A supplier of laboratory equipment needs a nanolitre injector on a three-axis manual micromanipulator and a magnetic stand, with a touch controller. Its customers inject embryos, eggs and tissue under a microscope. They bring the needle to the sample by hand, let go, and then dose repeatedly by screen, foot switch or computer. Nothing may drift while they look through the eyepieces. One person must be able to change the glass needle without tools. Some customers will later run a second injector head from the same controller. The stand works on a steel bench in a dry room, close to the microscope, so it may take little space.

| Need | Target or limit |
|---|---|
| Volume and works cost | 400 sets a year, at most 1,500 euro each |
| Smallest dose | 3 nL or less |
| Volume per filling | at least 4 µL |
| Dosing rate | up to at least 500 nL/s |
| Pressure at the needle | 1 bar |
| Glass to be fitted | 1.14 mm outside, 0.53 mm bore; other glass up to 1.5 mm outside |
| Hand travel | along the needle 37 mm coarse and 10 mm fine; sideways 20 mm; across 25 mm |
| Push on each hand axis | 5 N, from the fingers |
| Readings | coarse 0.2 mm, fine 0.02 mm, or better |
| Needle angle | level to straight down |
| Tip ahead of the stand's middle, at 40° down | at least 200 mm |
| Height setting | over at least 120 mm |
| Stand's foot | within 90 x 60 mm |
| Controller, without plugs | within 200 x 150 x 90 mm |
| Mass of the set | at most 3.5 kg |
| Supply | 12 V adapter, 5.5 x 2.1 mm plug; 8 W with one head |
| Other connections | USB; foot switch with 3.5 mm plug |
| Safety | EN 61010-1 |

The designer's answer:

**What the brief turns into**

Three loads matter: a thin plunger that must not buckle, hand axes that must not sink, and a head hung far from its foot. I estimate manipulator and head at 0.9 kg.

**1. Displace the sample with a wire inside the glass**

Air pulses would need no plunger, but their dose changes with every tip bore. A plunger in an oil-filled needle fixes the volume. With a 0.0127 mm motor step, 3 nL allows 0.236 mm², or 0.55 mm diameter. A 1 mm plunger would give 10 nL a step.

I take ground stainless wire of 0.482 mm, which leaves 0.024 mm a side in the 0.53 mm glass. Its area is 0.1825 mm², so a step gives 2.32 nL and 25 mm of stroke gives 4.56 µL.

**2. Drive it directly and guide it close**

A captive linear stepper gives 20 N and 3.53 mm/s. I estimate seal drag at 2 N; 1 bar adds only 0.02 N. There is no gearbox or encoder. The screw locks itself, and the controller counts steps between limits that the user teaches it.

Unguided, the drawn-back wire would span 81 mm and buckle near 3 N (4π²EI/L², both ends held). A 49 mm capillary tube in the barrel cuts the free length to 30.5 mm and raises that to about 21 N. A 50 N wave spring keeps the motor seated against its 35 N peak.

**3. Seal and grip the glass with one finger-tight collet**

The collet squeezes a front gasket, an acetal spacer and a wire seal. The spacer's flange stops on the barrel's nose, so the wire seal always shortens from 1.75 to 1.5 mm, however hard the user turns. A 60° cone in the spacer centres glass from 1.14 to 1.5 mm; only the gasket changes. NBR suits the oil.

**4. Keep the axes manual**

Three motorised axes would add three motors and drivers, and the brief asks for manual ones. Instead:

- **Across (Z) and sideways (Y):** racks and 17-tooth, module 0.5 pinions, 26.7 mm a turn. The Y shaft runs through the hollow Z shaft, so both knobs sit together.
- **Coarse lengthwise (X):** a screw with 12 mm lead covers 37 mm in about three turns. A 1 mm pitch would lock itself but take 37.
- **Fine lengthwise:** a bought micrometer head, 0.5 mm a turn, works against a return spring.

All four slides run on preloaded crossed rollers. X, Y and Z have 60 mm rails; at the worst end of X, 37.5 mm still overlap.

**5. Add drag where the drives run back**

Racks and a steep screw sink under load, so wave springs press steel on dry nylon.

- **Z:** it carries about 7.2 N of weight and 4.3 N of spring, so 11.5 × 4.25 = 49 N mm. The drag is 80 N × 0.15 × (6 + 4) mm, about 120 N mm.
- **Y:** about 105 N mm against 42.
- **X:** about 24 N mm against 3.6 N × 12/2π = 7.

Light springs keep both racks on one tooth flank. The Z bush is PTFE-lined and runs dry, because oil would reach the nylon.

**6. Hang the manipulator on a cross rod**

Clamping it straight to the post would save three pieces but lose tilt, swivel and reach. A 12 mm steel rod gives 83 mm of reach at one tilt-clamp setting. One M6 bolt closes both the post clamp and the rod block.

With the load farthest out, the swivel must hold 0.9 × 9.81 × 0.17 = 1.5 N m. The rod's own weight adds 0.1 and a 5 N push at the needle 5 × 0.2 = 1.0, which makes 2.6. A star knob, turned with 1.5 N m, would hold only 2.0. I take an indexing clamping lever, which parks upright, clear of the column: 50 N at 60 mm gives 3 N m, the bolt pulls 3/(0.2 × 0.006) = 2,500 N, and the faces hold 0.2 × 2,500 × 0.008 = 4.0 N m.

The bought magnetic base holds 800 N. At its 25 mm half-width that resists 20 N m.

**7. Build the controller round a 5 inch display**

The display board is 135 mm wide; with its frame it fits a case of 175 x 127 mm. The screen slopes 22° from level. One board carries two stepper drivers, so a second head needs only its plug. Mains voltage stays in the adapter; a fuse and a switch follow the inlet.

**8. Match the process to 400 sets**

- Stage pieces, clamps, bar holder, jaw and standoff: milled 6061, mostly black anodised. Each channel and its rail slots are cut in one set-up, which keeps the rails parallel.
- Knobs, barrel, collet and other round aluminium: turned.
- Pinions and Y shaft: 42CrMo4; racks: free-cutting steel.
- Case shells: moulded ABS, shaped for two-plate moulds without slides.
- Bezel: printed PETG. It saves a third mould and can follow a change of display.
- Bought: base, roller guides, micrometer, lead screw and nut, stepper, display, clamping lever, star knob.

**Cables**

One 4.5 mm cable carries two motor phases and the lamp. Its relief sits in an oblong hole and cannot turn. The cores and the motor lead lie in loops, so the rear cap comes off before they are unplugged. The display lead also has a loop.

**Order of assembly**

1. Stick the warning label on the base and screw the post in; fit the post clamp, then the rod block with its cross rod, and the clamping lever.
2. Build the fine stage and screw it to the X carriage. Add X guide, screw and Y stage.
3. Join column and Z slide, fit both pinion shafts and set the drag. Add the upper stages and the rod clamp, and slide the manipulator on the rod.
4. Put motor and wave spring in the head body; close it with tube and cabled cap. Fit wire clamp and wire.
5. Bond seal seat, guide tube and funnel in the barrel, and drop it over the wire; add seal, spacer, gasket, collet and glass.
6. Fit standoff and bar; clamp the bar in the manipulator.
7. Screw the display to the bezel, the bezel to the upper shell and the board to the lower one, with the rear panel in its grooves. Close the case from below.

**Service**

Glass and gasket come out with the collet, which fingers turn by its ribs, so one person changes the needle without tools. Unscrewing the barrel exposes the wire's two set screws.

**Check against the brief**

- **Cost:** not costed. Manual axes, bought mechanisms and the printed bezel serve it. Before release, quotes must show 1,500 euro or less, with the two moulds spread over 400 sets a year.
- **Dose, filling, rate:** met: 2.32 nL, 4.56 µL, 3.53 × 182.5 = 644 nL/s. Delivered accuracy is to be tested.
- **1 bar:** to be tested. It pushes the 1.14 mm glass with 0.1 N; I estimate the grip at 3.3 N.
- **Glass:** 1.14 mm fits. Up to 1.5 mm passes the 1.6 mm collet mouth; its gaskets aren't in the model yet and must be sized, then tested.
- **Travel:** met, 37, 10, 20 and 25 mm.
- **5 N push:** met toward the sample, with about 4 N at the rim of the X knob, 13 N at Z, 18 N at Y and (15.4 + 5) × (0.08 + 0.2 × 2.5)/7.2 = 1.6 N at the micrometer. Met too when lifting or pushing sideways with the cross rod fully out: the swivel holds 4.0 N m against 2.6. Missed on withdrawal, coarse or fine: the glass may slip from the collet at the 3.3 N above. The return spring is strong enough: with the fine slide at its rear end and the needle straight down, it gives 8.6 N against 5 + 2.2 = 7.2, where a spring of 6.9 N would fall short by 0.3. Before release a longer gasket in a deeper collet must hold oily glass beyond 5 N. Wall friction lowers the pressure along a longer gasket, so its length has to be found by pull tests. The model still has the shorter gasket and collet.
- **No drift:** the drags hold by calculation; wear of the nylon is to be tested. Heat is still open: 164 mm of aluminium from standoff to nose grows about 3.8 µm a kelvin, and the motor gives off up to 3.5 W. The controller must cut its current between doses, which the screw allows, and the remaining drift be measured.
- **Readings:** met, 0.1 mm by vernier and 0.01 mm by micrometer.
- **Angle:** met, 0 to 90° down.
- **Tip ahead:** met, 212 mm with the lengthwise stages fully back.
- **Height:** met, 147 mm.
- **Foot:** met, 78.3 x 50 mm with the switch.
- **Controller:** met, 175 x 127 x 78.5 mm over bezel and feet.
- **Mass:** met by estimate, 3.0 kg.
- **Supply:** 12 V and its plug met. Motor and display take at most 3.5 + 2 W, leaving 2.5 W for losses and logic; 8 W is to be tested.
- **USB, foot switch, second head:** met, with a socket each.
- **EN 61010-1:** to be tested.

I see four weak spots, and all stay open. The load overhangs the small foot, so the stand must be held while the magnet is off. A yellow label on top of the base says so; the EN 61010-1 assessment must settle whether that is enough. A blocked wire can buckle before the motor reaches its 35 N peak, so the driver's current must be set to stall it below 21 N. Without a home switch, lost steps go unnoticed; the head needs one, and the cable a seventh core for it, with seven-pole plugs and sockets, as all six poles are taken. The guides have no seals and need a clean bench; the buyer, who named only a dry room, must be asked whether they need covers.

design.py (build123d, millimetres) builds the pieces and their assembly, and ends with product, the parts list, where each made piece names the folder of its shop programs. Its other words: bodies: what moves as one, the first standing still; joins: how the copies of a body hold; joints: a tree, each at 0 in the pose drawn; after: joints that move first; holds_by: the pair that keeps a setting, or hand, or load; flexible: thin and springy; stops: copies that meet at the end of a range; couples: gears, screws, belts and cables; followers: pushed along until they touch; springs: their two ends; cables: drawn only; order: each copy with the way it comes from, and how far; show: about six seconds of the product at work; stands: false if it is held, hung or bolted down; mounted: what a wall, door or bench holds; comes_out: pulls right out; beside: lies by the product; yearly: how many are made in a year; spec: the ratings, loads, sizes and flows of such a product; turn: leaves its place by turning; drives: what moves each axis; tools: tool points with their payload; unit: two parts of one bought reducer or screw. Part 1 of 4:

FILE: design.py
"""Nanoliter injector on a three-axis manual micromanipulator and a magnetic stand, with its touch controller."""
import functools
import math
from collections import namedtuple

from build123d import *


PX, NX, PY, NY, PZ, NZ = (1, 0, 0), (-1, 0, 0), (0, 1, 0), (0, -1, 0), (0, 0, 1), (0, 0, -1)
UP, DOWN = (Align.CENTER, Align.CENTER, Align.MIN), (Align.CENTER, Align.CENTER, Align.MAX)
CUT = Mode.SUBTRACT

# ---------------------------------------------------------------- holes
PITCH = {2: 0.4, 2.5: 0.45, 3: 0.5, 4: 0.7, 5: 0.8, 6: 1, 8: 1.25}
CLEARANCE = {2: 2.2, 2.5: 2.7, 3: 3.2, 4: 4.3, 6: 6.4}
CAP_SEAT = {2: 4.2, 2.5: 5, 3: 6, 4: 7.5}  # counterbores for ISO 4762
FLAT_SEAT = {2: 4.5, 2.5: 5.6, 3: 6.72}  # countersinks for ISO 10642
SLIM_SEAT, PAN_SEAT = 3.8, 3.4  # countersink for ISO 7046 M2, counterbore for a JCIS pan head M2
POINT = math.tan(math.radians(20))  # a 140 degree drill's point
Bore = namedtuple("Bore", "at way d depth kind through head sink deep", defaults=("drill", True, 0, 0, 0))


def tapped(at, way, d, depth, through=False):
    return Bore(at, way, d, depth, "tap", through)


def reamed(at, way, d, depth, through=True):
    return Bore(at, way, d, depth, "ream", through, d + 0.6)


def countersunk(at, way, d, depth, head=None):
    return Bore(at, way, CLEARANCE[d], depth, head=head or FLAT_SEAT[d])


def counterbored(at, way, d, depth, sink):
    return Bore(at, way, CLEARANCE[d], depth, head=CAP_SEAT[d], sink=sink)


def core_of(hole):
    """Diameter and depth of the drill that opens a hole."""
    if hole.kind == "tap":
        return round(hole.d - PITCH[hole.d] + 0.01, 1) if hole.d > 3 else hole.d - PITCH[hole.d], hole.deep or hole.depth + 2 * PITCH[hole.d]
    return (round(hole.d - 0.2, 1), hole.depth + 0.8) if hole.kind == "ream" else (hole.d, hole.depth)


def mid(span):
    return (span[0] + span[1]) / 2


def size(span):
    return span[1] - span[0]


def tip_radius(module, count):
    return module * (count / 2 + 1)


def about(centre, width):
    return centre - width / 2, centre + width / 2


# ---------------------------------------------------------------- stand
BASE_L, BASE_W, BASE_H, BASE_EDGE = 58, 50, 55, 1.5
VEE_TOP, VEE_H, VEE_SLOPE, BASE_TAP = 12, 4, 30, 13  # the groove under the base and the depth of its M8 hole
PLATE_W, PLATE_Z, PLATE_T = 48, (7, 53.5), 2.8
WARNING, WARNING_X = (17, 40, 0.2), 18.5  # beside the post: "Hold the stand before you switch the magnet off"
ROTOR_Z, SPIGOT, SPIGOT_L = 31, 8, 10  # the switch's spindle
SWITCH_D, SWITCH_BOSS, SWITCH_H, SWITCH_NOSE, SWITCH_TAIL, SWITCH_SWING = 29, 3, 17.5, 18.5, 8, 90
POST_D, POST_L, POST_STUD, POST_RINGS = 14, 179, 11, (4.5, 8.5)  # its stud is the M8 of magnetic stands
POST_FLATS, POST_FLATS_Z = 12, (1.5, 11.5)  # for a spanner: 10 N m give 6 kN, which keep the shoulder shut to 14 N m
ROD_D, ROD_Y = 12, (-17, 148)  # the 12 mm rod that manipulator clamps fit
CLAMP_W, CLAMP_H, CLAMP_EAR, SLIT, CLAMP_PLAY = 20, 20, 22, 1.2, 0.06  # the post clamp and the rod block
BOLT_Y, BOLT_L = 12, 50  # one bolt draws both clamps shut
STAR_D, STAR_H, STAR_HUB, STAR_HUB_H, STAR_INSERT, STAR_STUD, STAR_BORE = 32, 21, 12, 10, 7, 16, 12  # DIN 6336
LEVER_L, LEVER_D, LEVER_HUB, LEVER_Z, LEVER_BUSH, LEVER_BORE = 65, 10, 18, (3, 32), 12, 12  # 3 N m on the bolt, where a star knob gives 1.5
POST_CLAMP_HOLES = [reamed((0, 0, CLAMP_H / 2), NZ, POST_D + CLAMP_PLAY, CLAMP_H), Bore((CLAMP_W / 2, BOLT_Y, 0), NX, CLEARANCE[6], CLAMP_W)]
ROD_BLOCK_HOLES = [reamed((0, 0, CLAMP_H / 2), NZ, ROD_D + CLAMP_PLAY, CLAMP_H), Bore((-CLAMP_W / 2, BOLT_Y, 0), PX, CLEARANCE[6], CLAMP_W / 2),
                   tapped((CLAMP_W / 2, BOLT_Y, 0), NX, 6, CLAMP_W / 2, True)]

# ---------------------------------------------------------------- manipulator
# Its milled pieces share one origin, the front lower corner of the X carriage: x runs along the head toward the knobs, y along the cross rod, z up the column.
X_TRAVEL, FINE_TRAVEL, Y_TRAVEL, Z_TRAVEL = (-15.5, 21.5), (-5, 5), (-15.5, 4.5), (-1, 24)
PLAY = 0.4  # between a slide and its walls
# Crossed roller guides of size 1.5: a pair of rails is 8.5 x 4, tapped M2 every 10
RAIL_PAIR, RAIL_H, RAIL_GAP, RAIL_HOLE, RAIL_SLOT, ROLLER, ROLLER_STEP = 8.5, 4, 0.7, 2.45, 4.1, 1.5, 2.5
LONG_RAIL, SHORT_RAIL, RAIL_ROOM = 60, 40, 0.1  # the room lies behind the rail that is preloaded
RAIL_SCREW_HOLE, RAIL_SCREW_WALL = 2.4, 2.3  # wide, so that a rail lies on its datum before it is tightened down
Guide = namedtuple("Guide", "along across centre half fixed moving rollers outer_fixed")  # a cage is as long as the least overlap of its rails
WIDTH, X_MID = 25, 12.5
Y_MID, Z_MID, BAR_W = 21.5, 53, 15
FINE_GUIDE = Guide(PX, PY, (0, X_MID, 31.4), 6.25, 24, 27.5, 12, True)
X_GUIDE = Guide(PX, PY, (0, X_MID, 4), 6.25, 38.5, 31.5, 15, False)
Y_GUIDE = Guide(PY, PX, (Y_MID, 0, -22.5), (BAR_W + PLAY) / 2, 4.5, 9, 17, True)
Z_GUIDE = Guide(PZ, PX, (Z_MID, 24, 0), (BAR_W + PLAY) / 2, -40, -47, Y_GUIDE.rollers, True)
X_GAP, X_BAR, X_RIB, X_BACKS = (about(X_MID, 2 * X_GUIDE.half + more) for more in (PLAY, -PLAY, -RAIL_PAIR, RAIL_PAIR))
Y_GAP, Y_BAR, Y_RIB, Y_BACKS = (about(Y_MID, 2 * Y_GUIDE.half + more) for more in (PLAY, -PLAY, -RAIL_PAIR, RAIL_PAIR))
Z_GAP, Z_BAR, Z_RIB, Z_BACKS = (about(Z_MID, 2 * Z_GUIDE.half + more) for more in (PLAY, -PLAY, -RAIL_PAIR, RAIL_PAIR))
X_SLOTS, Y_SLOTS, Z_SLOTS = (X_BACKS[0], X_BACKS[1] + RAIL_ROOM), (Y_BACKS[0] - RAIL_ROOM, Y_BACKS[1]), (Z_BACKS[0] - RAIL_ROOM, Z_BACKS[1])
FINE_SEAT, X_SEAT, Y_SEAT = (g.centre[2] - RAIL_H / 2 for g in (FINE_GUIDE, X_GUIDE, Y_GUIDE))
Z_SEAT = Z_GUIDE.centre[1] + RAIL_H / 2
SLOT_CUTTER = 12
TICK_DEPTH, TICK_ANGLE, TICKS = 0.1, 60, (2, 3)  # short and long lines 0.12 wide, bright on the black
# Racks and pinions
MODULE, PINION_TEETH, BACKLASH = 0.5, 17, 0.06
PITCH_R, TOOTH_PITCH = MODULE * PINION_TEETH / 2, math.pi * MODULE
KNOB_Y, KNOB_Z = 11, -34
RACK_L, RACK_W, RACK_BACK, RACK_TAIL, RACK_GAPS = 50, 5, 3.75, 3.4, 20
RACK_HOLES = [countersunk((x, 0, RACK_TAIL - RACK_BACK), NZ, 2, RACK_TAIL, SLIM_SEAT) for x in (36, 46)]
Z_RACK_X, Z_RACK_END, Y_RACK_END = 41.8, KNOB_Z + 17.5 * TOOTH_PITCH, KNOB_Y + 15.5 * TOOTH_PITCH
# Z column and rod clamp
COLUMN_X, COLUMN_Y, COLUMN_Z, COLUMN_FLOOR = (39, 67), (KNOB_Y + PITCH_R + RACK_BACK, 39), (-73, -6.5), 29.4
Z_VERNIER, Z_STOP = -45.5, -30
ROD_X, ROD_Z, RING_R = 21, -58.6, 10.5
GRIP_X, GRIP_Y, GRIP_Z, GRIP_EAR, GRIP_SCREW = (-1, COLUMN_X[0]), (27, 45), (-69, -42), 6.6, 5
GRIP_BOLTS, REGISTER = (-57, -47), 1.5  # a lip of that height squares the rod clamp and the bar holder on their seats
# Z slide and the bracket for the Y axis
Z_SLIDE_Y, Z_SLIDE_Z, Z_CHAMFER = (2, COLUMN_FLOOR - PLAY), (-80, -9), 5
BEVEL_TOP, BEVEL_X, BEVEL_Y = -42.5, 10, 16
LUG_X, LUG_Y, LUG_Z = (36, Z_BAR[0]), (2.5, 14), (-68.5, -24.5)
LUG_BOLTS, LUG_DOWELS = [(8.5, -48), (8.5, -61)], [(5.2, -42.6), (11.8, -66.3)]
DOWEL_D, DOWEL_L, DOWEL_SEAT, DOWEL_FIT = 2, 8, 4.5, 0.02  # m6 in H7 in the lug, and a slip fit in the bracket
BUSH_D, BUSH_L, BUSH_SUNK = 8, 10, 0.25  # a wrapped bush that runs dry, so that no oil reaches the drag; it ends short of both friction faces
PACK_X = Z_BAR[0] + BUSH_L + 2 * BUSH_SUNK
WEB_X, SHELF_X, SHELF_Y, SHELF_Z, SHELF_CORNER = (29.3, 36), 14, (-25.5, 26), (-41, -35.3), -13
WELL_W = 11  # for the Y pinion
SHELF_BOLTS = (-6, 22)
# Y channel and slide
CHANNEL_X, CHANNEL_Y, CHANNEL_Z, CHANNEL_FLOOR = (6.5, WEB_X[1]), (SHELF_Y[0], 34.5), (SHELF_Z[1], -16.7), -30.7
CHANNEL_BEVEL, WINDOW_X = 30, 16
Y_SLIDE_Y, Y_SLIDE_Z, Y_CHAMFER, RACK_GROOVE = (-21, 39), (CHANNEL_FLOOR + PLAY, -7), 4.5, 5.2
Y_VERNIER, Y_STOP, STOP_W, STOP_DEPTH = -12.5, (-2, -27.5), 3.2, 3.8
# Coarse X
SADDLE_X, SADDLE_TOP, LEG_Z = (9, 36), -0.3, -16
X_GUIDE_X, FLANGE_W, FLANGE_Z = about(X_GUIDE.fixed, LONG_RAIL), 13, -2
SCREW_Z, BEARING_X, BEARING_W, BEARING_TOP, BEARING_SOCKET = 10.3, (57, 64), 10, 14.2, 5
SADDLE_BOLTS = [(x, y) for x in (17.5, 25.5) for y in (3.3, 21.7)]
CARRIAGE_L, CARRIAGE_H, CEILING, X_SCALE = 64, 17.5, 14.5, 2.5
NUT_X, NUT_BLOCK, NUT_W, NUT_BOTTOM, NUT_SCREWS = (22.5, 34.5), (27, 34.5), 12.4, 6.4, 4.5  # its sprung half lies ahead of the block
LEAD_D, LEAD, JOURNAL_D, THIN_WASHER = 6, 12, 4, 0.5  # the whole travel in three turns
LEAD_X = (NUT_X[0] + X_TRAVEL[0], NUT_X[1] + X_TRAVEL[1], 95.5)  # tip, shoulder, end
SLEEVE_D, SLEEVE_SQUARE, SLEEVE_BAR, SLEEVE_X = 6, 8, 10, (BEARING_X[1] - BEARING_SOCKET + 0.2, BEARING_X[1], 69, 71, 86.8)  # spigot, square, cone, round, end
SLEEVE_BORE, SLEEVE_LAND = 4.5, 4  # it bears on the screw only at the knob, 26 or more from the nut, so that the screw follows the nut by 0.25
# Fine X
WAIST_W, WAIST_TOP, FINE_FLOOR, FINE_TOP = 13, 23.4, 28.5, 35
UPRIGHT_X, UPRIGHT_TOP, UPRIGHT_CHAMFER, SLOT_END = 56, 41, 2, 46
FINE_BOLT, FINE_SCREWS = 57, [(10, X_MID + s * 4.3) for s in (-1, 1)]
# Each slide spring lies in a bore, between a screw plug and a cap that bears on a peg
SPRING_D, SPRING_BORE, PLUG_D, PLUG_L, CAP_L, CAP_SPIGOT, PEG_D, PEG_L = 4.7, 5, 6, 5, 2.5, (3.3, 2), 2, 16
Spring = namedtuple("Spring", "wire coils free fitted")
PEG_X, PEG_DEPTH, SPRING_Z = 36, 8.7, 24
FINE_SPRING = Spring(0.6, 24, 45, PEG_X - PEG_D / 2 - CAP_L - PLUG_L)  # 8.6 to 15.4 N against 2.2 N of head and 5 N of pull
Y_PEG, Y_SPRING_Z, Y_PEG_SLOT, Y_PEG_DEPTH = (-4, -18.5), -18, 2.4, 6.4
Y_SPRING = Spring(0.45, 30, 55, Y_SLIDE_Y[1] - PLUG_L - CAP_L - PEG_D / 2 - Y_PEG[0])  # 2.5 to 5.6 N keep the rack on one flank of its pinion
Z_SPRING_Y, Z_STOP_L, Z_STOP_SINK, Z_STOP_DEPTH = 20, 16, 5, 11.3  # on Z the stop screw is the peg, and reaches across the cap
Z_SPRING = Spring(0.4, 30, 63, Z_STOP - 1.5 - CAP_L - PLUG_L - Z_SLIDE_Z[0])  # 2 to 4.3 N push the way the weight does, and keep the rack on that flank when Z lies level
FINE_X, FINE_W, FINE_Z, FINE_CHAMFER = about(FINE_GUIDE.moving, SHORT_RAIL), 16, (29, FINE_TOP + 0.3, 41.5), 1.7
PEG_SLOT = ((PEG_X + FINE_TRAVEL[0] + 0.6, X_MID, CARRIAGE_H), (PEG_X + FINE_TRAVEL[1] - 0.6, X_MID, CARRIAGE_H), PEG_D + 1.2, FINE_FLOOR - CARRIAGE_H)  # ends the fine travel
Y_PEG_WAY = (*[(Y_BAR[0], Y_PEG[0] - travel + spare, Y_PEG[1]) for travel, spare in zip(Y_TRAVEL, (0.5, -0.5))], Y_PEG_SLOT, Y_PEG_DEPTH)
MICROMETER_Z, STEM_D, SPINDLE_D, MICROMETER_PITCH = 35.2, 8, 5, 0.5
BARREL_D, BARREL_END, THIMBLE_X, THIMBLE_D = 10.5, 84, (70.5, 75, 83.3, 97, 98.3), (11.8, 13.3, 14.4)
# Bar clamp
HOLDER_X, HOLDER_Y, HOLDER_Z = (9.5, 48), (4.5, 19.5), (FINE_Z[2], 45.5, 50.6)
EARS_X, NOTCH_W, HOLDER_BOLTS = (18.5, 39.5), 10, (14.2, 43.6)
BAR_D, BAR_Y, BAR_Z, STUD_Y, JAW_T = 8, 8.5, 53, 14.3, 2.7
HEEL_Y, JAW_BEND = (23.5, 26), 4  # the bar takes 0.62 of the stud's force: 0.4 N m at 0.2 N m on the nut
JAW_Z = BAR_Z + BAR_D / 2 - 0.03  # the jaw bears on the bar before its heel seats
THUMB_NECK, THUMB_H = (5.5, 3), 7.3
# Knobs: straight serrations, as (module, number)
SERRATION_ANGLE = 25
SMALL_KNOB, LARGE_KNOB, THUMB_RIBS = (0.4, 46), (0.4, 72), (0.3, 29)
KNURL_PITCH, KNURL_HELIX, KNURL_DEPTH = 0.8, 30, 0.25  # the diamond knurl of thimble and cap nut, DIN 82 RGE
KNOB_X, KNOB_L, KNOB_BORE, KNOB_RECESS = 86.6, 11.6, 9.5, (8.4, 3.2)
HUB_D, Z_KNOB_X, RING_D, RING_END = 14, (60.2, 71.5, 80.8), 17.5, 86.1
Z_PINION_X, Z_SHAFT_D, Z_SHAFT_BORE, Z_THREAD_X = (39.8, 44.5, 85.6), 6, 3.5, 79
Y_BUSH_D, Y_BUSH_X = 4, (75.6, 79.6)  # the Y shaft's second bearing, inside the Z shaft
Y_PINION_X, Y_SHAFT_D, Y_HUB_D, Y_SHAFT_END = (19.2, 23.8, WEB_X[0] - THIN_WASHER), 3, 7, 95.5
RUN, FLAT = 0.04, 0.4  # running clearance, and the depth of flats for set screws
# Drag: a wave spring presses steel on dry nylon at both ends of each bearing; on Y and Z a face that is fast to the shaft lies at each end
# At a friction of 0.15 it holds 122 N mm on Z against at most 49 of weight and spring, 105 on Y against at most 42, and 24 on X against 7 of weight; at 0.08, Z and Y still hold.
DRAG_D, DRAG_H, DRAG_FREE, DRAG_FORCE = (10, 14), 3.2, 5, 80  # the springs of Y and Z, 44 N a millimetre, and the rings that they press
DRAG_SEAT, Z_SHIM_D = DRAG_D[1] + 0.5, 12  # the Z knob's hub enters the seat, so the drag ring can add 0.8, or 44%
X_WAVE = (SLEEVE_X[4] + 2 * THIN_WASHER, KNOB_X + KNOB_RECESS[1])
Z_WAVE = (Z_KNOB_X[0] - DRAG_H, Z_KNOB_X[0])
COLLAR_X, COLLAR_HUB = (34.5, 37.9, 38.9), DRAG_D[0] - 0.5  # hub, flange, end; the hub centres the Y wave washer and its rings
Y_WAVE = (COLLAR_X[1] - 2 * THIN_WASHER - DRAG_H, COLLAR_X[1] - 2 * THIN_WASHER)
BOSS_TOP, Y_RECESS = KNOB_Z + DRAG_D[1] / 2, DRAG_D[1] + 1  # the bracket's boss backs the whole spring
WINDOW_W, WINDOW_TOP = Y_RECESS, BOSS_TOP + 0.3  # the channel's room for pinion and boss
PIN_D, PIN_L, PIN_WALL = 1, 6, 0.2  # spring pins, 700 N in shear, hold pinion and collar on the Y shaft; 0.2 N m at an end stop gives 133 N
PINION_PIN, COLLAR_PIN = mid(Y_PINION_X[1:]), mid(COLLAR_X[:2])


def rail_holes(guide, outer, stations):
    """Points on the middle plane of a guide where screws enter its outer or inner rails."""
    centre = guide.fixed if outer == guide.outer_fixed else guide.moving
    reach = guide.half + (RAIL_HOLE if outer else -RAIL_HOLE)
    return [Vector(guide.centre) + Vector(guide.along) * (centre + s) + Vector(guide.across) * side * reach for side in (-1, 1) for s in stations]


def rail_screws(guide, outer, stations, way, face, sink=None, head=PAN_SEAT):
    """Counterbored holes from the face at that coordinate to the rails."""
    i = [abs(v) for v in way].index(1)
    wall = abs(face - guide.centre[i]) - RAIL_H / 2
    return [Bore(tuple(face if k == i else v for k, v in enumerate(p)), way, RAIL_SCREW_HOLE, wall, head=head, sink=sink or wall - RAIL_SCREW_WALL) for p in rail_holes(guide, outer, stations)]


def spring_room(at, way, depth):
    """A spring's bore, tapped at its mouth for the plug."""
    return tapped(at, way, PLUG_D, PLUG_L + 1.5 * PITCH[PLUG_D])._replace(deep=depth)


def pin_hole(z, across):
    """Right through a turned piece, for a spring pin."""
    return Bore((0, across / 2, z), NY, PIN_D, across)


def cage_at(guide):
    return (guide.fixed + guide.moving) / 2


WIDE_SEAT = CAP_SEAT[2] + 0.2
HOLES = {
    "column": dict(
        rails=rail_screws(Z_GUIDE, True, (-25, 25), NY, COLUMN_Y[1], 4, WIDE_SEAT),
        preload=[tapped((COLUMN_X[0], Z_GUIDE.centre[1], z), PX, 2, Z_BACKS[0] - COLUMN_X[0], True) for z in (-47, -27)],
        stop=[counterbored((Z_MID, COLUMN_Y[1], Z_STOP), NY, 3, COLUMN_Y[1] - COLUMN_FLOOR, Z_STOP_SINK)._replace(d=3, kind="tap")],
        rack=[tapped((Z_RACK_X, COLUMN_Y[0], Z_RACK_END - h.at[0]), PY, 2, 2.9, True) for h in RACK_HOLES],
        clamp=[counterbored((COLUMN_X[1], mid((COLUMN_FLOOR, COLUMN_Y[1])), z), NX, 4, size(COLUMN_X), 5) for z in GRIP_BOLTS]),
    "rod clamp": dict(
        rod=[reamed((ROD_X, GRIP_Y[0], ROD_Z), PY, ROD_D + CLAMP_PLAY, size(GRIP_Y))],
        pinch=[Bore((GRIP_SCREW, mid(GRIP_Y), ROD_Z - GRIP_EAR), PZ, CLEARANCE[6], GRIP_EAR, through=False), tapped((GRIP_SCREW, mid(GRIP_Y), ROD_Z + RING_R), NZ, 6, RING_R, True)],
        column=[tapped((GRIP_X[1], mid((COLUMN_FLOOR, COLUMN_Y[1])), z), NX, 4, 8) for z in GRIP_BOLTS]),
    "z slide": dict(
        rails=rail_screws(Z_GUIDE, False, (-25, 25), NY, Z_SLIDE_Y[1]),
        bush=[reamed((Z_BAR[0], KNOB_Y, KNOB_Z), PX, BUSH_D, BAR_W)],
        dowels=[reamed((LUG_X[0], y, z), PX, DOWEL_D, DOWEL_SEAT, False) for y, z in LUG_DOWELS],
        spring=[spring_room((Z_MID, Z_SPRING_Y, Z_SLIDE_Z[0]), PZ, Z_STOP - Z_SLIDE_Z[0])],
        bracket=[tapped((LUG_X[0], y, z), PX, 4, 8.4) for y, z in LUG_BOLTS]),
    "bracket": dict(
        slide=[counterbored((WEB_X[0], y, z), PX, 4, size(WEB_X), 4) for y, z in LUG_BOLTS],
        shaft=[reamed((Y_WAVE[0], KNOB_Y, KNOB_Z), NX, Y_SHAFT_D + 0.03, Y_WAVE[0] - WEB_X[0])],
        dowels=[reamed((WEB_X[1], y, z), NX, DOWEL_D + DOWEL_FIT, DOWEL_L - DOWEL_SEAT + 0.7, False) for y, z in LUG_DOWELS],
        channel=[countersunk((Y_MID, y, SHELF_Z[0]), PZ, 3, size(SHELF_Z)) for y in SHELF_BOLTS],
        punch=[Bore((PINION_PIN, KNOB_Y, SHELF_Z[0]), PZ, 2.5, 2)]),  # to drive the pinion's pin out
    "channel": dict(
        rails=rail_screws(Y_GUIDE, True, (-25, 25), PZ, CHANNEL_Z[0], 3.8, WIDE_SEAT),
        preload=[tapped((CHANNEL_X[0], y, Y_GUIDE.centre[2]), PX, 2, Y_BACKS[0] - CHANNEL_X[0], True) for y in (-6, 14)],
        stop=[countersunk((CHANNEL_X[1], *Y_STOP), NX, 3, 2)._replace(d=3, depth=CHANNEL_X[1] - Y_GAP[1], kind="tap")],
        peg=[Bore((CHANNEL_X[0], *Y_PEG), PX, PEG_D + 0.03, Y_GAP[0] - CHANNEL_X[0], "ream")],
        bracket=[tapped((Y_MID, y, CHANNEL_Z[0]), PZ, 3, CHANNEL_FLOOR - CHANNEL_Z[0], True) for y in SHELF_BOLTS]),
    "y slide": dict(
        rails=rail_screws(Y_GUIDE, False, (-25, 25), PZ, Y_SLIDE_Z[0]),
        rack=[tapped((Y_MID, Y_RACK_END - h.at[0], KNOB_Z + PITCH_R + RACK_BACK), PZ, 2, 3.6) for h in RACK_HOLES],
        spring=[spring_room((Y_MID, Y_SLIDE_Y[1], Y_SPRING_Z), NY, Y_SLIDE_Y[1] - Y_PEG_WAY[1][1] + PEG_D / 2)],
        saddle=[tapped((x, y, Y_SLIDE_Z[1]), NZ, 2.5, 5) for x, y in SADDLE_BOLTS]),
    "x guide": dict(
        rails=rail_screws(X_GUIDE, False, (-5,), PZ, Y_SLIDE_Z[1], 2.6, WIDE_SEAT) + rail_screws(X_GUIDE, False, (25,), PZ, FLANGE_Z),
        saddle=[counterbored((x, y, SADDLE_TOP), NZ, 2.5, SADDLE_TOP - Y_SLIDE_Z[1], 2.8) for x, y in SADDLE_BOLTS],
        sleeve=[reamed((BEARING_X[1], X_MID, SCREW_Z), NX, SLEEVE_D, BEARING_SOCKET, False), Bore((BEARING_X[1], X_MID, SCREW_Z), NX, SLEEVE_BORE, size(BEARING_X))]),
    "carriage": dict(
        rails=rail_screws(X_GUIDE, True, (-25, 25), PZ, 0, 0.7),
        preload=[tapped((x, WIDTH, X_GUIDE.centre[2]), NY, 2, WIDTH - X_BACKS[1], True) for x in (22, 42)],
        nut=[countersunk((mid(NUT_BLOCK), X_MID + s * NUT_SCREWS, CARRIAGE_H), NZ, 2, CARRIAGE_H - CEILING, SLIM_SEAT) for s in (-1, 1)],
        base=[countersunk((FINE_BOLT, X_MID, CEILING), PZ, 3, CARRIAGE_H - CEILING)],
        front=[countersunk((*at, CEILING), PZ, 2, CARRIAGE_H - CEILING, SLIM_SEAT) for at in FINE_SCREWS]),
    "nut": dict(
        screw=[Bore((NUT_X[0], X_MID, SCREW_Z), PX, LEAD_D + RUN, size(NUT_X))],
        carriage=[tapped((mid(NUT_BLOCK), X_MID + s * NUT_SCREWS, CEILING), NZ, 2, 4) for s in (-1, 1)]),
    "fine base": dict(
        rails=rail_screws(FINE_GUIDE, True, (-15, 15), PZ, WAIST_TOP, 3, CAP_SEAT[2]),
        preload=[tapped((x, WIDTH, FINE_GUIDE.centre[2]), NY, 2, WIDTH - X_BACKS[1], True) for x in (17, 33)],
        carriage=[tapped((FINE_BOLT, X_MID, CARRIAGE_H), PZ, 3, 6), *[tapped((*at, CARRIAGE_H), PZ, 2, 3.8) for at in FINE_SCREWS]],
        spring=[spring_room((0, X_MID, SPRING_Z), PX, PEG_X + FINE_TRAVEL[1] - PEG_D / 4)],
        stem=[reamed((CARRIAGE_L, X_MID, MICROMETER_Z), NX, STEM_D + 0.02, CARRIAGE_L - UPRIGHT_X)],
        lock=[tapped((mid((UPRIGHT_X, CARRIAGE_L)), WIDTH, MICROMETER_Z), NY, 3, WIDTH - X_MID - STEM_D / 2 + 0.5, True)]),
    "fine slide": dict(
        rails=rail_screws(FINE_GUIDE, False, (-15, 15), NZ, FINE_Z[2]),
        peg=[Bore((PEG_X, X_MID, FINE_Z[0]), PZ, PEG_D + 0.03, PEG_DEPTH, "ream", False)],
        holder=[tapped((x, X_MID, FINE_Z[2]), NZ, 2.5, 5.2) for x in HOLDER_BOLTS]),
    "holder": dict(
        slide=[counterbored((x, X_MID, HOLDER_Z[1]), NZ, 2.5, HOLDER_Z[1] - HOLDER_Z[0], 2.6) for x in HOLDER_BOLTS],
        stud=[tapped((mid(EARS_X), STUD_Y, HOLDER_Z[1]), NZ, 3, HOLDER_Z[1] - HOLDER_Z[0], True)]),
    "jaw": dict(stud=[Bore((mid(EARS_X), STUD_Y, JAW_Z + JAW_T), NZ, CLEARANCE[3], JAW_T)]),
}


def holes_of(piece):
    return [hole for group in HOLES[piece].values() for hole in group]


def ticks(start, along, toward, count, step=1.0):
    """A scale's ticks, each as its two ends; every fifth is long."""
    feet = [Vector(start) + Vector(along) * k * step for k in range(count + 1)]
    return [(foot, foot + Vector(toward) * TICKS[k % 5 == 0]) for k, foot in enumerate(feet)]


BEVEL_WAY = Vector(-BEVEL_X, -BEVEL_Y, 0).normalized()
SLOPE_WAY = Vector(math.cos(math.radians(CHANNEL_BEVEL)), 0, -math.sin(math.radians(CHANNEL_BEVEL)))
SCALES = {  # each scale's ticks, and the way its face looks; the verniers read to 0.1
    "carriage": (ticks((X_SCALE, 0, 0), PX, PZ, 50), NY),
    "x guide": (ticks((X_SCALE + X_TRAVEL[1], 0, SADDLE_TOP), PX, NZ, 10, 0.9), NY),
    "y slide": (ticks((Y_BAR[1], Y_VERNIER - Y_TRAVEL[1], CHANNEL_Z[1]), PY, PZ, 30), PX),
    "channel": (ticks((Y_GAP[1], Y_VERNIER, CHANNEL_Z[1]), PY, SLOPE_WAY, 10, 0.9), tuple(SLOPE_WAY.cross(Vector(PY)))),
    "z slide": (ticks((Z_BAR[1], Z_SLIDE_Y[0] + BEVEL_Y, Z_VERNIER - Z_TRAVEL[0]), NZ, BEVEL_WAY, 34), tuple(Vector(PZ).cross(BEVEL_WAY))),
    "column": (ticks((Z_GAP[1], COLUMN_Y[0], Z_VERNIER), NZ, PX, 10, 0.9), NY),
}

# ---------------------------------------------------------------- injector head
# z runs along the head from the front of the housing toward the cable, y points away from the mounting bar.
HEAD_X, HEAD_Z = 39.2, 90  # where it sits on the manipulator
STROKE, WIRE_D, WIRE_Z = (-12.5, 12.5), 0.482, (-153, -57)  # the wire displaces 182.5 nL a millimetre, 2.32 nL a step, 4560 nL in all
HOUSING_D, HOUSING_BORE, TUBE_Z, CAP_END, SPIGOT_LENGTH = 30, 26.2, (5, 62), 65, 8.5
CASE_SCREWS_Z, CASE_SCREW_ANGLES, CASE_SCREW_SUNK = (11, 56), (180, 60, 300), 0.4
NECK_D, NECK_END, NECK_FILLET = 17.8, -45.5, 3.5
PILOT_D, NECK_THREAD, NECK_FLOOR, SHAFT_HOLE = 13, 12, -27, 4.5  # M12 x 1
TUBE_D, HUB_Z, BARREL_FRONT, NOSE_THREAD, FINE_PITCH = 10.3, -52, -123.5, 6, 0.5  # the collet's thread is M6 x 0.5
THREAD_END, NOSE_END, NOSE_PILOT = -131, -133, 5.3
BARREL_BACK, BARREL_BORE, BORE_END, WIRE_WAY, POCKET_D, POCKET_Z = -30.5, 7.5, -106, 3, 4, -129
# A tube guides the wire to the seal; drawn back, it is free for 30.5 and buckles at 21 N, against 2 N of drag
GUIDE_D, GUIDE_BORE, GUIDE_Z, GUIDE_SOCKET = 1.59, 0.53, (-128.5, -79.5), 1.65
FUNNEL_Z, FUNNEL_D = (-84, -76), (0.6, 6.6)
SEAT_Z, SEAT_HOLE = (-130, -126), 0.55  # backs the seal to within 0.04 of the wire
COLLET_Z, COLLET_CONE, COLLET_TIP = (-140.5, -125.5), 3.5, 2.8
COLLET_RIBS = (0.3, 26)
# The collet is a gland: the gasket fills its pocket, and the spacer's piston and the conical floor drive the rubber onto the glass; 0.8 of travel is left
# Fingers (0.06 N m) give 55 N and 3.7 MPa in the rubber; oil-wet, at a friction of 0.1, it holds the glass with 3.3 N, or 32 bar.
COLLET_TAP, COLLET_SHOULDER, GASKET_POCKET, GASKET_SEAT, COLLET_MOUTH = NOSE_END, -134.5, 4, -137.5, 1.6
SPACER_D, SPACER_Z, SPACER_FLANGE = POCKET_D - 0.06, (-135.2, -131.5), 0.7  # its flange seats on the nose, which fixes the wire seal's squeeze
SPACER_MOUTH, SPACER_CONE, SPACER_HOLE = 1.7, 60, 0.55  # its conical hollow seats and centres glass of 1.1 to 1.5, so only the gasket changes with the glass
SEAL_D, SEAL_L, GASKET_D, GASKET_L = 3.4, 1.75, 3.6, 3  # as moulded; the seal is squeezed by a seventh and the gasket by a fifth
GLASS_D, GLASS_BORE, GLASS_TAPER, GLASS_TIP = 1.14, 0.53, -166, -171.5  # the standard 1.14 x 0.53 injector capillary
GLASS_SEAT, SPACER_THROAT = (SPACER_Z[0] + (SPACER_MOUTH - d) / 2 / math.tan(math.radians(SPACER_CONE / 2)) for d in (GLASS_D, SPACER_HOLE))
WIRE_CLAMP_D, WIRE_CLAMP_Z, WIRE_SCREW = 6.5, (-61, NECK_FLOOR + STROKE[0]), -59
MOTOR_D, MOTOR_Z, MOTOR_SLEEVE, MOTOR_TAIL = 20, (TUBE_Z[0] + SPIGOT_LENGTH, 27.5), (9, -16.5), (7, 49)
MOTOR_PILOT, MOTOR_SEAT, SLEEVE_ROOM = (11, 2), (11.03, 2.5), 9.5  # its short pilot centres it, and its sleeve stands free
MOTOR_TERMINAL, LEAD_R = (6, 12.6, 6), 11.5  # the block on the can's side (wide, out to, long), and where the lead leaves it
MOTOR_SHAFT, MOTOR_SHAFT_END, MOTOR_STUD = 4, 36, 3.5
WAVE_D, WAVE_H = (15, 20), 2  # keeps the motor on its seat with 50 N, more than it can push
CUP_D, CUP_END = (WAVE_D[1] + 0.3, 25.8), MOTOR_Z[1] + WAVE_H - 0.3  # the body goes on as a cup round the motor, and centres the wave washer to 0.15
CUP_SLOT = (*[(0, CUP_D[1] / 2, z) for z in (mid(MOTOR_Z) - MOTOR_TERMINAL[2] / 2, CUP_END)], MOTOR_TERMINAL[0] + 0.2, 3.6)  # keys the terminal block under the rib's notch
TUBE_RIB, TUBE_RIB_D = (MOTOR_Z[1] + WAVE_H, 35.5), WAVE_D[0]  # backs the wave washer and takes the standoff's screws
RIB_NOTCH = ((0, 6, TUBE_RIB[0]), (0, 9.5, TUBE_RIB[0]), 7, size(TUBE_RIB))  # lets the motor's lead and its plug through
CAP_BORE, CAP_WALL, LAMP_R, LAMP_SEAT = 13, 3, 9.5, 61.5
BUSH_HOLE, BUSH_BARB = (8, 6.4), 0.6  # oblong, so that the cable's relief cannot turn
LAMP_BOARD_D, LAMP_BOARD_ANGLES, BOARD_T, LAMP_PITCH = 24, (150, 330), 1.6, 2.54
LAMP_BOARD_Z, MOTOR_PLUG_R = TUBE_Z[1] - SPIGOT_LENGTH, 7.4
CORES_D, CORE_SLOT, CORE_SLOT_ANGLE = 2.4, 4, 345  # the six cores as a bundle; the board's slot is open to its rim, so the cable goes in with its plug on
CABLE_PLUG_R, CABLE_PLUG_ANGLE, CABLE_PLUG_H = 7.5, 150, 6.3  # on the board
HEAD_PHASES = ("B2", "A2", "B1", "A1")  # pins 1 to 4 at both ends of the head cable, which is wired pin for pin; 5 and 6 are the lamp and its return
CABLE_D, RELIEF_D, RELIEF_END, RELIEF_GROOVES = 4.5, (10.6, 9.8, 9.3), 76, (1.7, 5.2, 8.4)  # foot, beads and end ring
STANDOFF_Z, STANDOFF_W, STANDOFF_KNEE, STANDOFF_FOOT, STANDOFF_SCREWS, STANDOFF_SEAT = (26.8, 35.8), (8, 21), -14.7, -41.3, 7.4, -21
BAR_DROP, BAR_FRONT, BAR_STUD, BAR_THREAD = HEAD_Z - BAR_Z, -82.2, 44, 5
STANDOFF_SQUARE, SQUARE_PLAY = 5.5, 0.12  # the broached socket; the play comes off the bar, so that its shoulder seats before its flats bind
BAR_SQUARE, BAR_NECK = STANDOFF_SQUARE - SQUARE_PLAY, (STANDOFF_Z[0], STANDOFF_Z[1] - 3)  # keys the bar in the standoff
CAP_NUT_D, CAP_NUT_L, CAP_NUT_DOME = 9, 15.3, 4


def radial(angle, r, z):
    """A point at that angle, radius and height, and the way from there to the axis."""
    c, s = round(math.cos(math.radians(angle)), 9), round(math.sin(math.radians(angle)), 9)
    return (r * c, r * s, z), (-c, -s, 0)


TUBE_FLAT = -12.1  # the spot faces under the standoff
HOLES.update({
    "tube": dict(
        case=[countersunk(*radial(a, HOUSING_D / 2, z), 2, 2.2, SLIM_SEAT + 2 * CASE_SCREW_SUNK) for z in CASE_SCREWS_Z for a in CASE_SCREW_ANGLES],
        bracket=[Bore((s * STANDOFF_SCREWS, -HOUSING_D / 2, mid(STANDOFF_Z)), PY, 2, 6.7, "tap", False, 2.5, TUBE_FLAT + HOUSING_D / 2) for s in (-1, 1)]),
    "body": dict(
        case=[tapped(*radial(a, HOUSING_BORE / 2, CASE_SCREWS_Z[0]), 2, 5.2) for a in CASE_SCREW_ANGLES]),
    "cap": dict(
        case=[tapped(*radial(a, HOUSING_BORE / 2, CASE_SCREWS_Z[1]), 2, (HOUSING_BORE - CAP_BORE) / 2 + 0.2, True) for a in CASE_SCREW_ANGLES],
        board=[tapped(radial(a, LAMP_R, LAMP_BOARD_Z)[0], PZ, 2, 4.2) for a in LAMP_BOARD_ANGLES],
        lamp=[Bore((0, LAMP_R, LAMP_BOARD_Z), PZ, 3.1, CAP_END - LAMP_BOARD_Z, head=4.2, sink=LAMP_SEAT - LAMP_BOARD_Z)]),
    "standoff": dict(
        bar=[Bore((0, -BAR_DROP, STANDOFF_Z[1]), NZ, STANDOFF_SQUARE, size(STANDOFF_Z))],
        tube=[counterbored((s * STANDOFF_SCREWS, STANDOFF_FOOT, mid(STANDOFF_Z)), PY, 2, -STANDOFF_FOOT - 12, STANDOFF_SEAT - STANDOFF_FOOT)._replace(d=2.6) for s in (-1, 1)]),
    "wire clamp": dict(wire=[tapped((0, WIRE_CLAMP_D / 2, WIRE_SCREW), NY, 2, WIRE_CLAMP_D, True)]),
    # Turned pieces of the manipulator lie along z, at their x on the manipulator; their set screws are at the back or underneath.
    "x knob": dict(lock=[tapped((tip_radius(*SMALL_KNOB), 0, KNOB_X + 6), NX, 3, tip_radius(*SMALL_KNOB) - 1, True)]),
    "z knob": dict(lock=[tapped((HUB_D / 2, 0, 66), NX, 3, HUB_D / 2 - 2, True)]),
    "ring": dict(lock=[tapped((RING_D / 2, 0, 83.7), NX, 2.5, RING_D / 2 - 2, True)]),
    "y pinion": dict(pin=[pin_hole(PINION_PIN, Y_HUB_D)]),
    "y collar": dict(pin=[pin_hole(COLLAR_PIN, COLLAR_HUB)]),
    "y shaft": dict(pins=[pin_hole(z, Y_SHAFT_D) for z in (PINION_PIN, COLLAR_PIN)]),
})

# ---------------------------------------------------------------- controller
# x runs across it, y from its front to its back.
CASE_W, CASE_D, CASE_Z, CASE_R, WALL, DRAFT = 175, 127, (3, 12.5, 75.5), 3, 2.5, 4
BAND_TOP, BAND_STEP, REVEAL, TONGUE, ROOT_R = 20.3, 0.5, 0.6, (1.5, 2.2), 0.7
SLOPE, SLOPE_START = 22, (1.7, 29.5)
CASE_BOSSES = [(s * 75, y, z) for y, z in ((15, 20), (106, 56)) for s in (-1, 1)]  # where the shells meet
FEET = [(x, y) for x in (-60, 60) for y in (14, 113)]
BEZEL, BEZEL_Y, BEZEL_H, BEZEL_R, BEZEL_FIELD = (148, 110), 61.2, 7, 4, (134, 96, 0.4)
FOIL_T, FOIL_GAP = 0.3, 0.3  # the film that covers the bezel's field
SCREEN_Y, SCREEN_MOUTH, SCREEN_VIEW = 64.5, (118, 74), (112.5, 67.5)
GLASS, DISPLAY_BOARD, FOAM = (121, 76, 3.8), (135, 76), (2, 1.4)  # 5 inch module; the foam as cut and as squeezed
DISPLAY_SCREWS = [(x, SCREEN_Y + y) for x in (-64, 64) for y in (-33, 33)]
BEZEL_SCREWS = [(x, y) for x in (-50, 50) for y in (15, 109.5)]
OPENING, PILOT = (138, 81), 2.3
PANEL_W, PANEL_Y, PANEL_Z, NOTCH = 132, (120.8, 122.3), (CASE_Z[0] + WALL, 34.5), (124, 33)
BOARD_W, BOARD_Y, BOARD_TOP = 124, (50, 120.5), 15.5
BOARD_SCREWS = [(x, y) for x in (-57, 57) for y in (55, 112)] + [(9, 101)]
HEAD_SOCKETS, USB_X, PEDAL_X, INLET_X, SWITCH_AT = (42, 22), -2, -20, -36, (-52, 26.5)
DIN_AXIS, PEDAL_AXIS, INLET_AXIS, USB_SIZE = 6.5, 2.5, 6.5, (12, 16.3, 11)
DIN_LEG, USB_LEGS, INLET_LEGS = (4.7, 2.2), (6, 8.5, 2.3), (13.7, 7.7, 10.7, 4.7)  # where their large legs pass the board, from its rear edge
ROCKER_RIM, ROCKER_CUT, ROCKER_DEPTH, ROCKER_TILT, ROCKER_TABS = (15, 10.5, 1.5), (13.5, 8.5), 10.5, 11, (0, 5)
DISPLAY_HEADER, SWITCH_HEADER = (-12, 56), (-48, 92)

# ---------------------------------------------------------------- pose
CLAMP_HEIGHT, HEADING, ELEVATION, TILT, ROD_STATION = 112.3, -3, 8, 40.3, 86
CASE_AT, CASE_HEADING = (-266, -77.3, 0), 20.8
ON_POST = Pos(0, 0, CLAMP_HEIGHT) * Rot(0, 0, HEADING)
SWIVEL = ON_POST * Pos(0, -BOLT_Y, 0) * Rot(-ELEVATION, 0, 0)
ON_BOLT, ON_ROD = SWIVEL * Rot(0, 90, 0), SWIVEL * Pos(-CLAMP_W, 0, -BOLT_Y)
STAGE = ON_ROD * Rot(0, -TILT, 0) * Pos(-ROD_X, -ROD_STATION, -ROD_Z)
CASE = Pos(*CASE_AT) * Rot(0, 0, CASE_HEADING)
SLOPED = Pos(0, *SLOPE_START) * Rot(SLOPE, 0, 0)


def along_x(y, z, x=0):
    """Where a turned piece lies whose axis runs along the manipulator's x."""
    return STAGE * Plane((x, y, z), x_dir=PY, z_dir=PX).location


HEAD = along_x(BAR_Y, HEAD_Z, HEAD_X)
BAR = HEAD * Pos(0, -BAR_DROP, 0)
LAMP_BOARD = HEAD * Pos(0, 0, LAMP_BOARD_Z) * Rot(0, 180, 0)
CABLE_PLUG = LAMP_BOARD * Rot(0, 0, CABLE_PLUG_ANGLE - 90) * Pos(0, CABLE_PLUG_R, BOARD_T)
WORLD = Location()
BASE_FACE = Plane((-BASE_L / 2, 0, ROTOR_Z), x_dir=NY, z_dir=NX).location
MAGNET = BASE_FACE * Rot(0, 0, SWITCH_SWING / 2)
PINCH = STAGE * Plane((GRIP_SCREW, mid(GRIP_Y), ROD_Z - GRIP_EAR), z_dir=NZ).location
X_SHAFT, MICROMETER = along_x(X_MID, SCREW_Z), along_x(X_MID, MICROMETER_Z)
Z_SHAFT = along_x(KNOB_Y, KNOB_Z) * Rot(0, 0, -4 * 360 / PINION_TEETH)  # a tooth of each pinion points at its rack
Y_SHAFT = Z_SHAFT * Rot(0, 0, 90)
Z_RACK = STAGE * Plane((Z_RACK_X, KNOB_Y + PITCH_R, Z_RACK_END), x_dir=NZ, z_dir=NY).location
Y_RACK = STAGE * Plane((Y_MID, Y_RACK_END, KNOB_Z + PITCH_R), x_dir=NY, z_dir=NZ).location
SPRING = along_x(X_MID, SPRING_Z, PLUG_L)
BIAS = STAGE * Plane((Y_MID, Y_SLIDE_Y[1] - PLUG_L, Y_SPRING_Z), z_dir=NY).location
Z_BIAS = STAGE * Pos(Z_MID, Z_SPRING_Y, Z_SLIDE_Z[0] + PLUG_L)
STUD = STAGE * Pos(mid(EARS_X), STUD_Y, 0)
LID, SCREEN = CASE * SLOPED, CASE * SLOPED * Pos(0, SCREEN_Y, 0)
PLUG = CASE * Plane((HEAD_SOCKETS[0], BOARD_Y[1], BOARD_TOP + DIN_AXIS), x_dir=NX, z_dir=PY).location
ROCKER = CASE * Plane((SWITCH_AT[0], PANEL_Y[1], SWITCH_AT[1]), x_dir=PX, z_dir=PY).location


# ================================================================ features
def block(xs, ys, zs, mode=Mode.ADD):
    with Locations((mid(xs), mid(ys), mid(zs))):
        Box(size(xs), size(ys), size(zs), mode=mode)


def rod(d, zs, mode=Mode.ADD, at=(0, 0)):
    with Locations((*at, zs[0])):
        Cylinder(d / 2, size(zs), align=UP, mode=mode)


def outline(plane, points):
    """A sketch through points; a third number rounds that corner."""
    with BuildSketch(plane) as sketch:
        Polygon(*[p[:2] for p in points], align=None)
        for p in (p for p in points if len(p) > 2):
            fillet(sketch.vertices().sort_by_distance((p[0], p[1], 0))[0], p[2])
    return sketch.sketch


def prism(axis, points, span, mode=Mode.ADD):
    """An outline in the other two coordinates, drawn along an axis."""
    plane = {"x": Plane.YZ.offset(span[0]), "y": Plane.XZ.offset(-span[0]), "z": Plane.XY.offset(span[0])}[axis]
    extrude(outline(plane, points), size(span), dir={"x": PX, "y": PY, "z": PZ}[axis], mode=mode)


def turned(points, mode=Mode.ADD):
    """Half a section, as (radius, z), turned about z."""
    revolve(outline(Plane.XZ, points), Axis.Z, mode=mode)


def slot(a, b, width, way, depth):
    """A milled slot with round ends about the points a and b."""
    a, b = Vector(a), Vector(b)
    with BuildSketch(Plane((a + b) / 2, x_dir=b - a, z_dir=way)) as sketch:
        SlotCenterToCenter((b - a).length, width)
    extrude(sketch.sketch, depth, dir=way, mode=CUT)


def drill(holes):
    cutters = []
    for hole in holes:
        r, (core, deep) = hole.d / 2, core_of(hole)
        mouth = [(hole.head / 2, 0), (hole.head / 2, hole.sink), (r, hole.sink)] if hole.sink else [(hole.head / 2, 0), (r, hole.head / 2 - r)] if hole.head else [(r, 0)]
        foot = [(r, hole.depth), (core / 2, hole.depth), (core / 2, deep)] if core < hole.d else [(r, deep)]
        foot = [(r, hole.depth), (0, hole.depth)] if hole.through else [*foot, (0, deep + core / 2 * POINT)]
        shape = Solid.revolve(Face(Wire.make_polygon([(x, 0, z) for x, z in [(0, 0), *mouth, *foot]])), 360, Axis.Z)
        cutters.append(shape.moved(Plane(hole.at, z_dir=hole.way).location))
    add(cutters, mode=CUT)


def engrave(marks, normal, depth=TICK_DEPTH):
    normal, grooves = Vector(normal), []
    for foot, tip in marks:
        side, out = (tip - foot).normalized().cross(normal) * 2 * depth * math.tan(math.radians(TICK_ANGLE / 2)), normal * depth
        grooves.append(Solid.extrude(Face(Wire.make_polygon([foot - out, foot + out + side, foot + out - side])), tip - foot))
    add(grooves, mode=CUT)

def toothed(module, count, angle):
    """A wheel's involute teeth, the first along x."""
    pitch_r, root, tip = module * count / 2, module * (count / 2 - 1.25), tip_radius(module, count) + 0.01
    base = pitch_r * math.cos(math.radians(angle))
    foot = max(base, root)
    involute = lambda r: math.tan(math.acos(base / r)) - math.acos(base / r)
    half = lambda r: (math.pi - BACKLASH / module) / (2 * count) + involute(pitch_r) - involute(r)
    at = lambda r, a: (r * math.cos(a), r * math.sin(a))
    edges, step = [], 2 * math.pi / count
    for a in (k * step for k in range(count)):
        for s in (-1, 1):
            if root < base:
                edges += [Edge.make_line(at(root, a + s * half(base)), at(base, a + s * half(base))), Edge.make_three_point_arc(*[at(r, a + s * half(r)) for r in (base, pitch_r, tip)])]
            else:  # on many teeth the flank is as good as straight
                edges.append(Edge.make_line(at(root, a + s * half(root)), at(tip, a + s * half(tip))))
        edges += [Edge.make_three_point_arc(at(tip, a - half(tip)), at(tip, a), at(tip, a + half(tip))), Edge.make_line(at(root, a + half(foot)), at(root, a + step - half(foot)))]
    return Face(Wire(edges))


def cut_teeth(zs, module, count, angle=20, turn=0):
    """Takes the gaps between the teeth out of a blank."""
    gaps = Face(Wire.make_circle(tip_radius(module, count) + 1), [toothed(module, count, angle).outer_wire()])
    extrude(gaps.moved(Pos(0, 0, zs[0]) * Rot(0, 0, turn)), size(zs), dir=PZ, mode=CUT)


def serrate(zs, ribs):
    cut_teeth(zs, *ribs, SERRATION_ANGLE)


def knurl(zs, d):
    """Takes the crossed grooves of a diamond knurl out of a blank of that diameter."""
    count = 2 * round(math.pi * d / KNURL_PITCH)
    rows = round(2 * size(zs) * math.tan(math.radians(KNURL_HELIX)) / KNURL_PITCH)
    node = lambda i, k: radial(360 * i / count, d / 2 - (KNURL_DEPTH if (i + k) % 2 else 0.01), zs[0] + size(zs) * k / rows)[0]
    flanks = [(node(i, k), node(i + s, k), node(i, k + t)) for k in range(rows + 1) for i in range(k % 2, count, 2) for s in (-1, 1) for t in (-1, 1) if 0 <= k + t <= rows]
    rim = Wire.make_circle(d / 2 + 1).moved(Pos(0, 0, zs[0]))
    ends = [Face(rim.moved(Pos(0, 0, size(zs) * k / rows)), [Wire.make_polygon([node(i, k) for i in range(count)])]) for k in (0, rows)]
    add(Solid(Shell([*[Face(Wire.make_polygon(corners)) for corners in flanks], *ends, Face.extrude(rim.edge(), (0, 0, size(zs)))])), mode=CUT)


def flat(d, z, length=5):
    """A set screw's flat on a shaft."""
    block((d / 2 - FLAT, d), (-d, d), about(z, length), CUT)


# ================================================================ stand
def make_magnetic_base():
    """Two iron poles round a ferrite rotor; its inside is not drawn."""
    half, foot = BASE_W / 2, VEE_TOP / 2 + VEE_H / math.tan(math.radians(VEE_SLOPE))
    side = [(VEE_TOP / 2, VEE_H), (foot, 0), (half, 0), (half, BASE_H - BASE_EDGE), (half - BASE_EDGE, BASE_H)]
    with BuildPart() as base:
        prism("x", [*side, *[(-y, z) for y, z in side[::-1]]], about(0, BASE_L))
        drill([tapped((0, 0, BASE_H), NZ, 8, BASE_TAP), Bore((-BASE_L / 2, 0, ROTOR_Z), PX, SPIGOT + 0.1, SPIGOT_L, through=False)])
    return base.part


def make_warning_label():
    """Its print is not drawn."""
    with BuildPart() as label:
        with BuildSketch():
            RectangleRounded(*WARNING[:2], 1.5)
        extrude(amount=WARNING[2])
    return label.part


def make_face_plate():
    with BuildPart() as plate:
        with BuildSketch(), Locations((0, mid(PLATE_Z) - ROTOR_Z)):
            RectangleRounded(PLATE_W, size(PLATE_Z), 2)
        extrude(amount=PLATE_T)
        chamfer(plate.faces().sort_by(Axis.Z)[-1].edges(), 0.5)
        rod(SPIGOT + 0.1, (0, PLATE_T), CUT)
    return plate.part


def make_switch_knob():
    with BuildPart() as knob:
        with BuildSketch():
            with Locations((0, SWITCH_NOSE)):
                Circle(3.5)
            with Locations((0, -SWITCH_TAIL)):
                Circle(5)
            with Locations((0, 0)):
                Circle(6)
            make_hull()
        extrude(amount=SWITCH_H)
        fillet(knob.faces().sort_by(Axis.Z)[-1].edges(), 1.5)
        turned([(0, 0), (SWITCH_D / 2, 0), (SWITCH_D / 2, SWITCH_BOSS, 1), (0, SWITCH_BOSS)])
        rod(SPIGOT, (-PLATE_T - SPIGOT_L, 0))
    return knob.part


def make_post():
    r = POST_D / 2
    rings = [p for z in POST_RINGS[::-1] for p in ((r, POST_L - z - 0.4), (r - 0.3, POST_L - z - 0.4), (r - 0.3, POST_L - z + 0.4), (r, POST_L - z + 0.4))]
    with BuildPart() as post:
        turned([(0, -POST_STUD), (3.2, -POST_STUD), (4, 0.8 - POST_STUD), (4, -2), (3.15, -2), (3.15, 0), (r, 0), *rings, (r, POST_L - 0.6), (r - 0.6, POST_L), (0, POST_L)])
        for s in (-1, 1):
            block(sorted((s * POST_FLATS / 2, s * POST_D)), about(0, POST_D), POST_FLATS_Z, CUT)
    return post.part


def make_cross_rod():
    r, length = ROD_D / 2, size(ROD_Y)
    with BuildPart() as cross:
        turned([(0, 0), (r - 0.6, 0), (r, 0.6), (r, length - 0.6), (r - 0.6, length), (0, length)])
    return cross.part


def slit_clamp(holes):
    r = CLAMP_W / 2
    with BuildPart() as clamp:
        rod(CLAMP_W, about(0, CLAMP_H))
        prism("z", [(-r, 0), (r, 0), (r, CLAMP_EAR, 1), (-r, CLAMP_EAR, 1)], about(0, CLAMP_H))
        drill(holes)
        block(about(0, SLIT), (0, CLAMP_EAR), about(0, CLAMP_H), CUT)
    return clamp.part


def make_post_clamp():
    return slit_clamp(POST_CLAMP_HOLES)


def make_rod_block():
    return slit_clamp(ROD_BLOCK_HOLES)


def make_star_knob():
    with BuildPart() as knob:
        with BuildSketch(Plane.XY.offset(STAR_HUB_H)) as star:
            Circle(STAR_D / 2)
            with PolarLocations(STAR_D * 0.56, 7):
                Circle(STAR_D * 0.15, mode=CUT)
            fillet(star.vertices(), STAR_D * 0.06)
        extrude(amount=STAR_H - STAR_HUB_H)
        with Locations((0, 0, STAR_H - STAR_D * 0.9)):
            Sphere(STAR_D * 0.9, mode=Mode.INTERSECT)
        fillet(knob.faces().sort_by(Axis.Z)[-1].edges(), STAR_D * 0.03)
        rod(STAR_HUB, (0, STAR_HUB_H))
        rod(STAR_INSERT, (0, STAR_BORE + 1), CUT)
    return knob.part


def make_star_stud():
    with BuildPart() as insert:
        turned([(0, -STAR_STUD), (2.4, -STAR_STUD), (3, 0.6 - STAR_STUD), (3, 0), (STAR_INSERT / 2, 0), (STAR_INSERT / 2, STAR_BORE + 1), (0, STAR_BORE + 1)])
    return insert.part


def make_clamp_lever():
    """Parked upright; the teeth that let its handle be lifted and turned on the bush are not drawn."""
    low, high = LEVER_Z
    with BuildPart() as lever:
        with Locations(Plane((0, 0, mid(LEVER_Z)), z_dir=NX)):
            Cylinder(LEVER_D / 2, LEVER_L, align=UP)
        fillet(lever.faces().sort_by(Axis.X)[0].edges(), 3)
        turned([(0, low), (LEVER_HUB / 2, low), (LEVER_HUB / 2, high, 3), (0, high)])
        rod(LEVER_BUSH, (0, LEVER_BORE + 1), CUT)
    return lever.part


def make_lever_bush():
    with BuildPart() as insert:
        rod(LEVER_BUSH, (0, LEVER_BORE + 1))
        rod(6, (0, LEVER_BORE), CUT)
    return insert.part


# ================================================================ manipulator
def make_rail(length):
    """One rail of a pair, with its end screws; the rollers run along x through the origin."""
    back, face, vee = -RAIL_PAIR / 2, -RAIL_GAP / 2, ROLLER / math.sqrt(2) + 0.02
    with BuildPart() as rail:
        prism("x", [(back, -RAIL_H / 2), (face, -RAIL_H / 2), (face, -vee - face), (-vee, 0), (face, vee + face), (face, RAIL_H / 2), (back, RAIL_H / 2)], about(0, length))
        with GridLocations(10, 1, length // 10, 1), Locations((0, -RAIL_HOLE, 0)):
            Cylinder(1, RAIL_H, mode=CUT)
        with Locations(*[Plane((s * length / 2, -2.2, 0), z_dir=(s, 0, 0)) for s in (-1, 1)]):
            Cone(1.6, 1.3, 1.2, align=UP)
            with Locations((0, 0, 1.2)):
                Box(0.4, 4, 1, mode=CUT)
    return rail.part


def make_roller_cage(rollers):
    with BuildPart() as cage:
        Box(rollers * ROLLER_STEP, 0.4, 3.4)
        with Locations(*[Location(((k - (rollers - 1) / 2) * ROLLER_STEP, 0, 0), (45 if k % 2 else -45, 0, 0)) for k in range(rollers)]):
            Cylinder(ROLLER / 2, ROLLER - 0.1)
    return cage.part


def make_rod_clamp():
    root, knee = ROD_X + RING_R + 1, ROD_X + 3
    with BuildPart() as clamp:
        prism("y", [(GRIP_X[0], ROD_Z - GRIP_EAR), (ROD_X - 9.5, ROD_Z - GRIP_EAR, 3.2), (ROD_X - 5, GRIP_Z[0], 4), (GRIP_X[1], GRIP_Z[0]), (GRIP_X[1], GRIP_Z[1]), (root - 4, GRIP_Z[1], 2),
                    (knee - 2, ROD_Z + RING_R, 3.2), (GRIP_X[0], ROD_Z + RING_R, 2)], GRIP_Y)
        block((GRIP_X[1], GRIP_X[1] + REGISTER), (COLUMN_Y[1], GRIP_Y[1]), GRIP_Z)
        drill([h._replace(through=True) if h in HOLES["rod clamp"]["pinch"] else h for h in holes_of("rod clamp")])
        block((GRIP_X[0], ROD_X), GRIP_Y, about(ROD_Z, SLIT), CUT)
    return clamp.part


def make_z_column():
    with BuildPart() as column:
        block(COLUMN_X, COLUMN_Y, COLUMN_Z)
        block(Z_GAP, (COLUMN_Y[0], COLUMN_FLOOR), COLUMN_Z, CUT)
        block(Z_SLOTS, (Z_SEAT - RAIL_SLOT, Z_SEAT), COLUMN_Z, CUT)
        drill(holes_of("column"))
        engrave(*SCALES["column"])
    return column.part
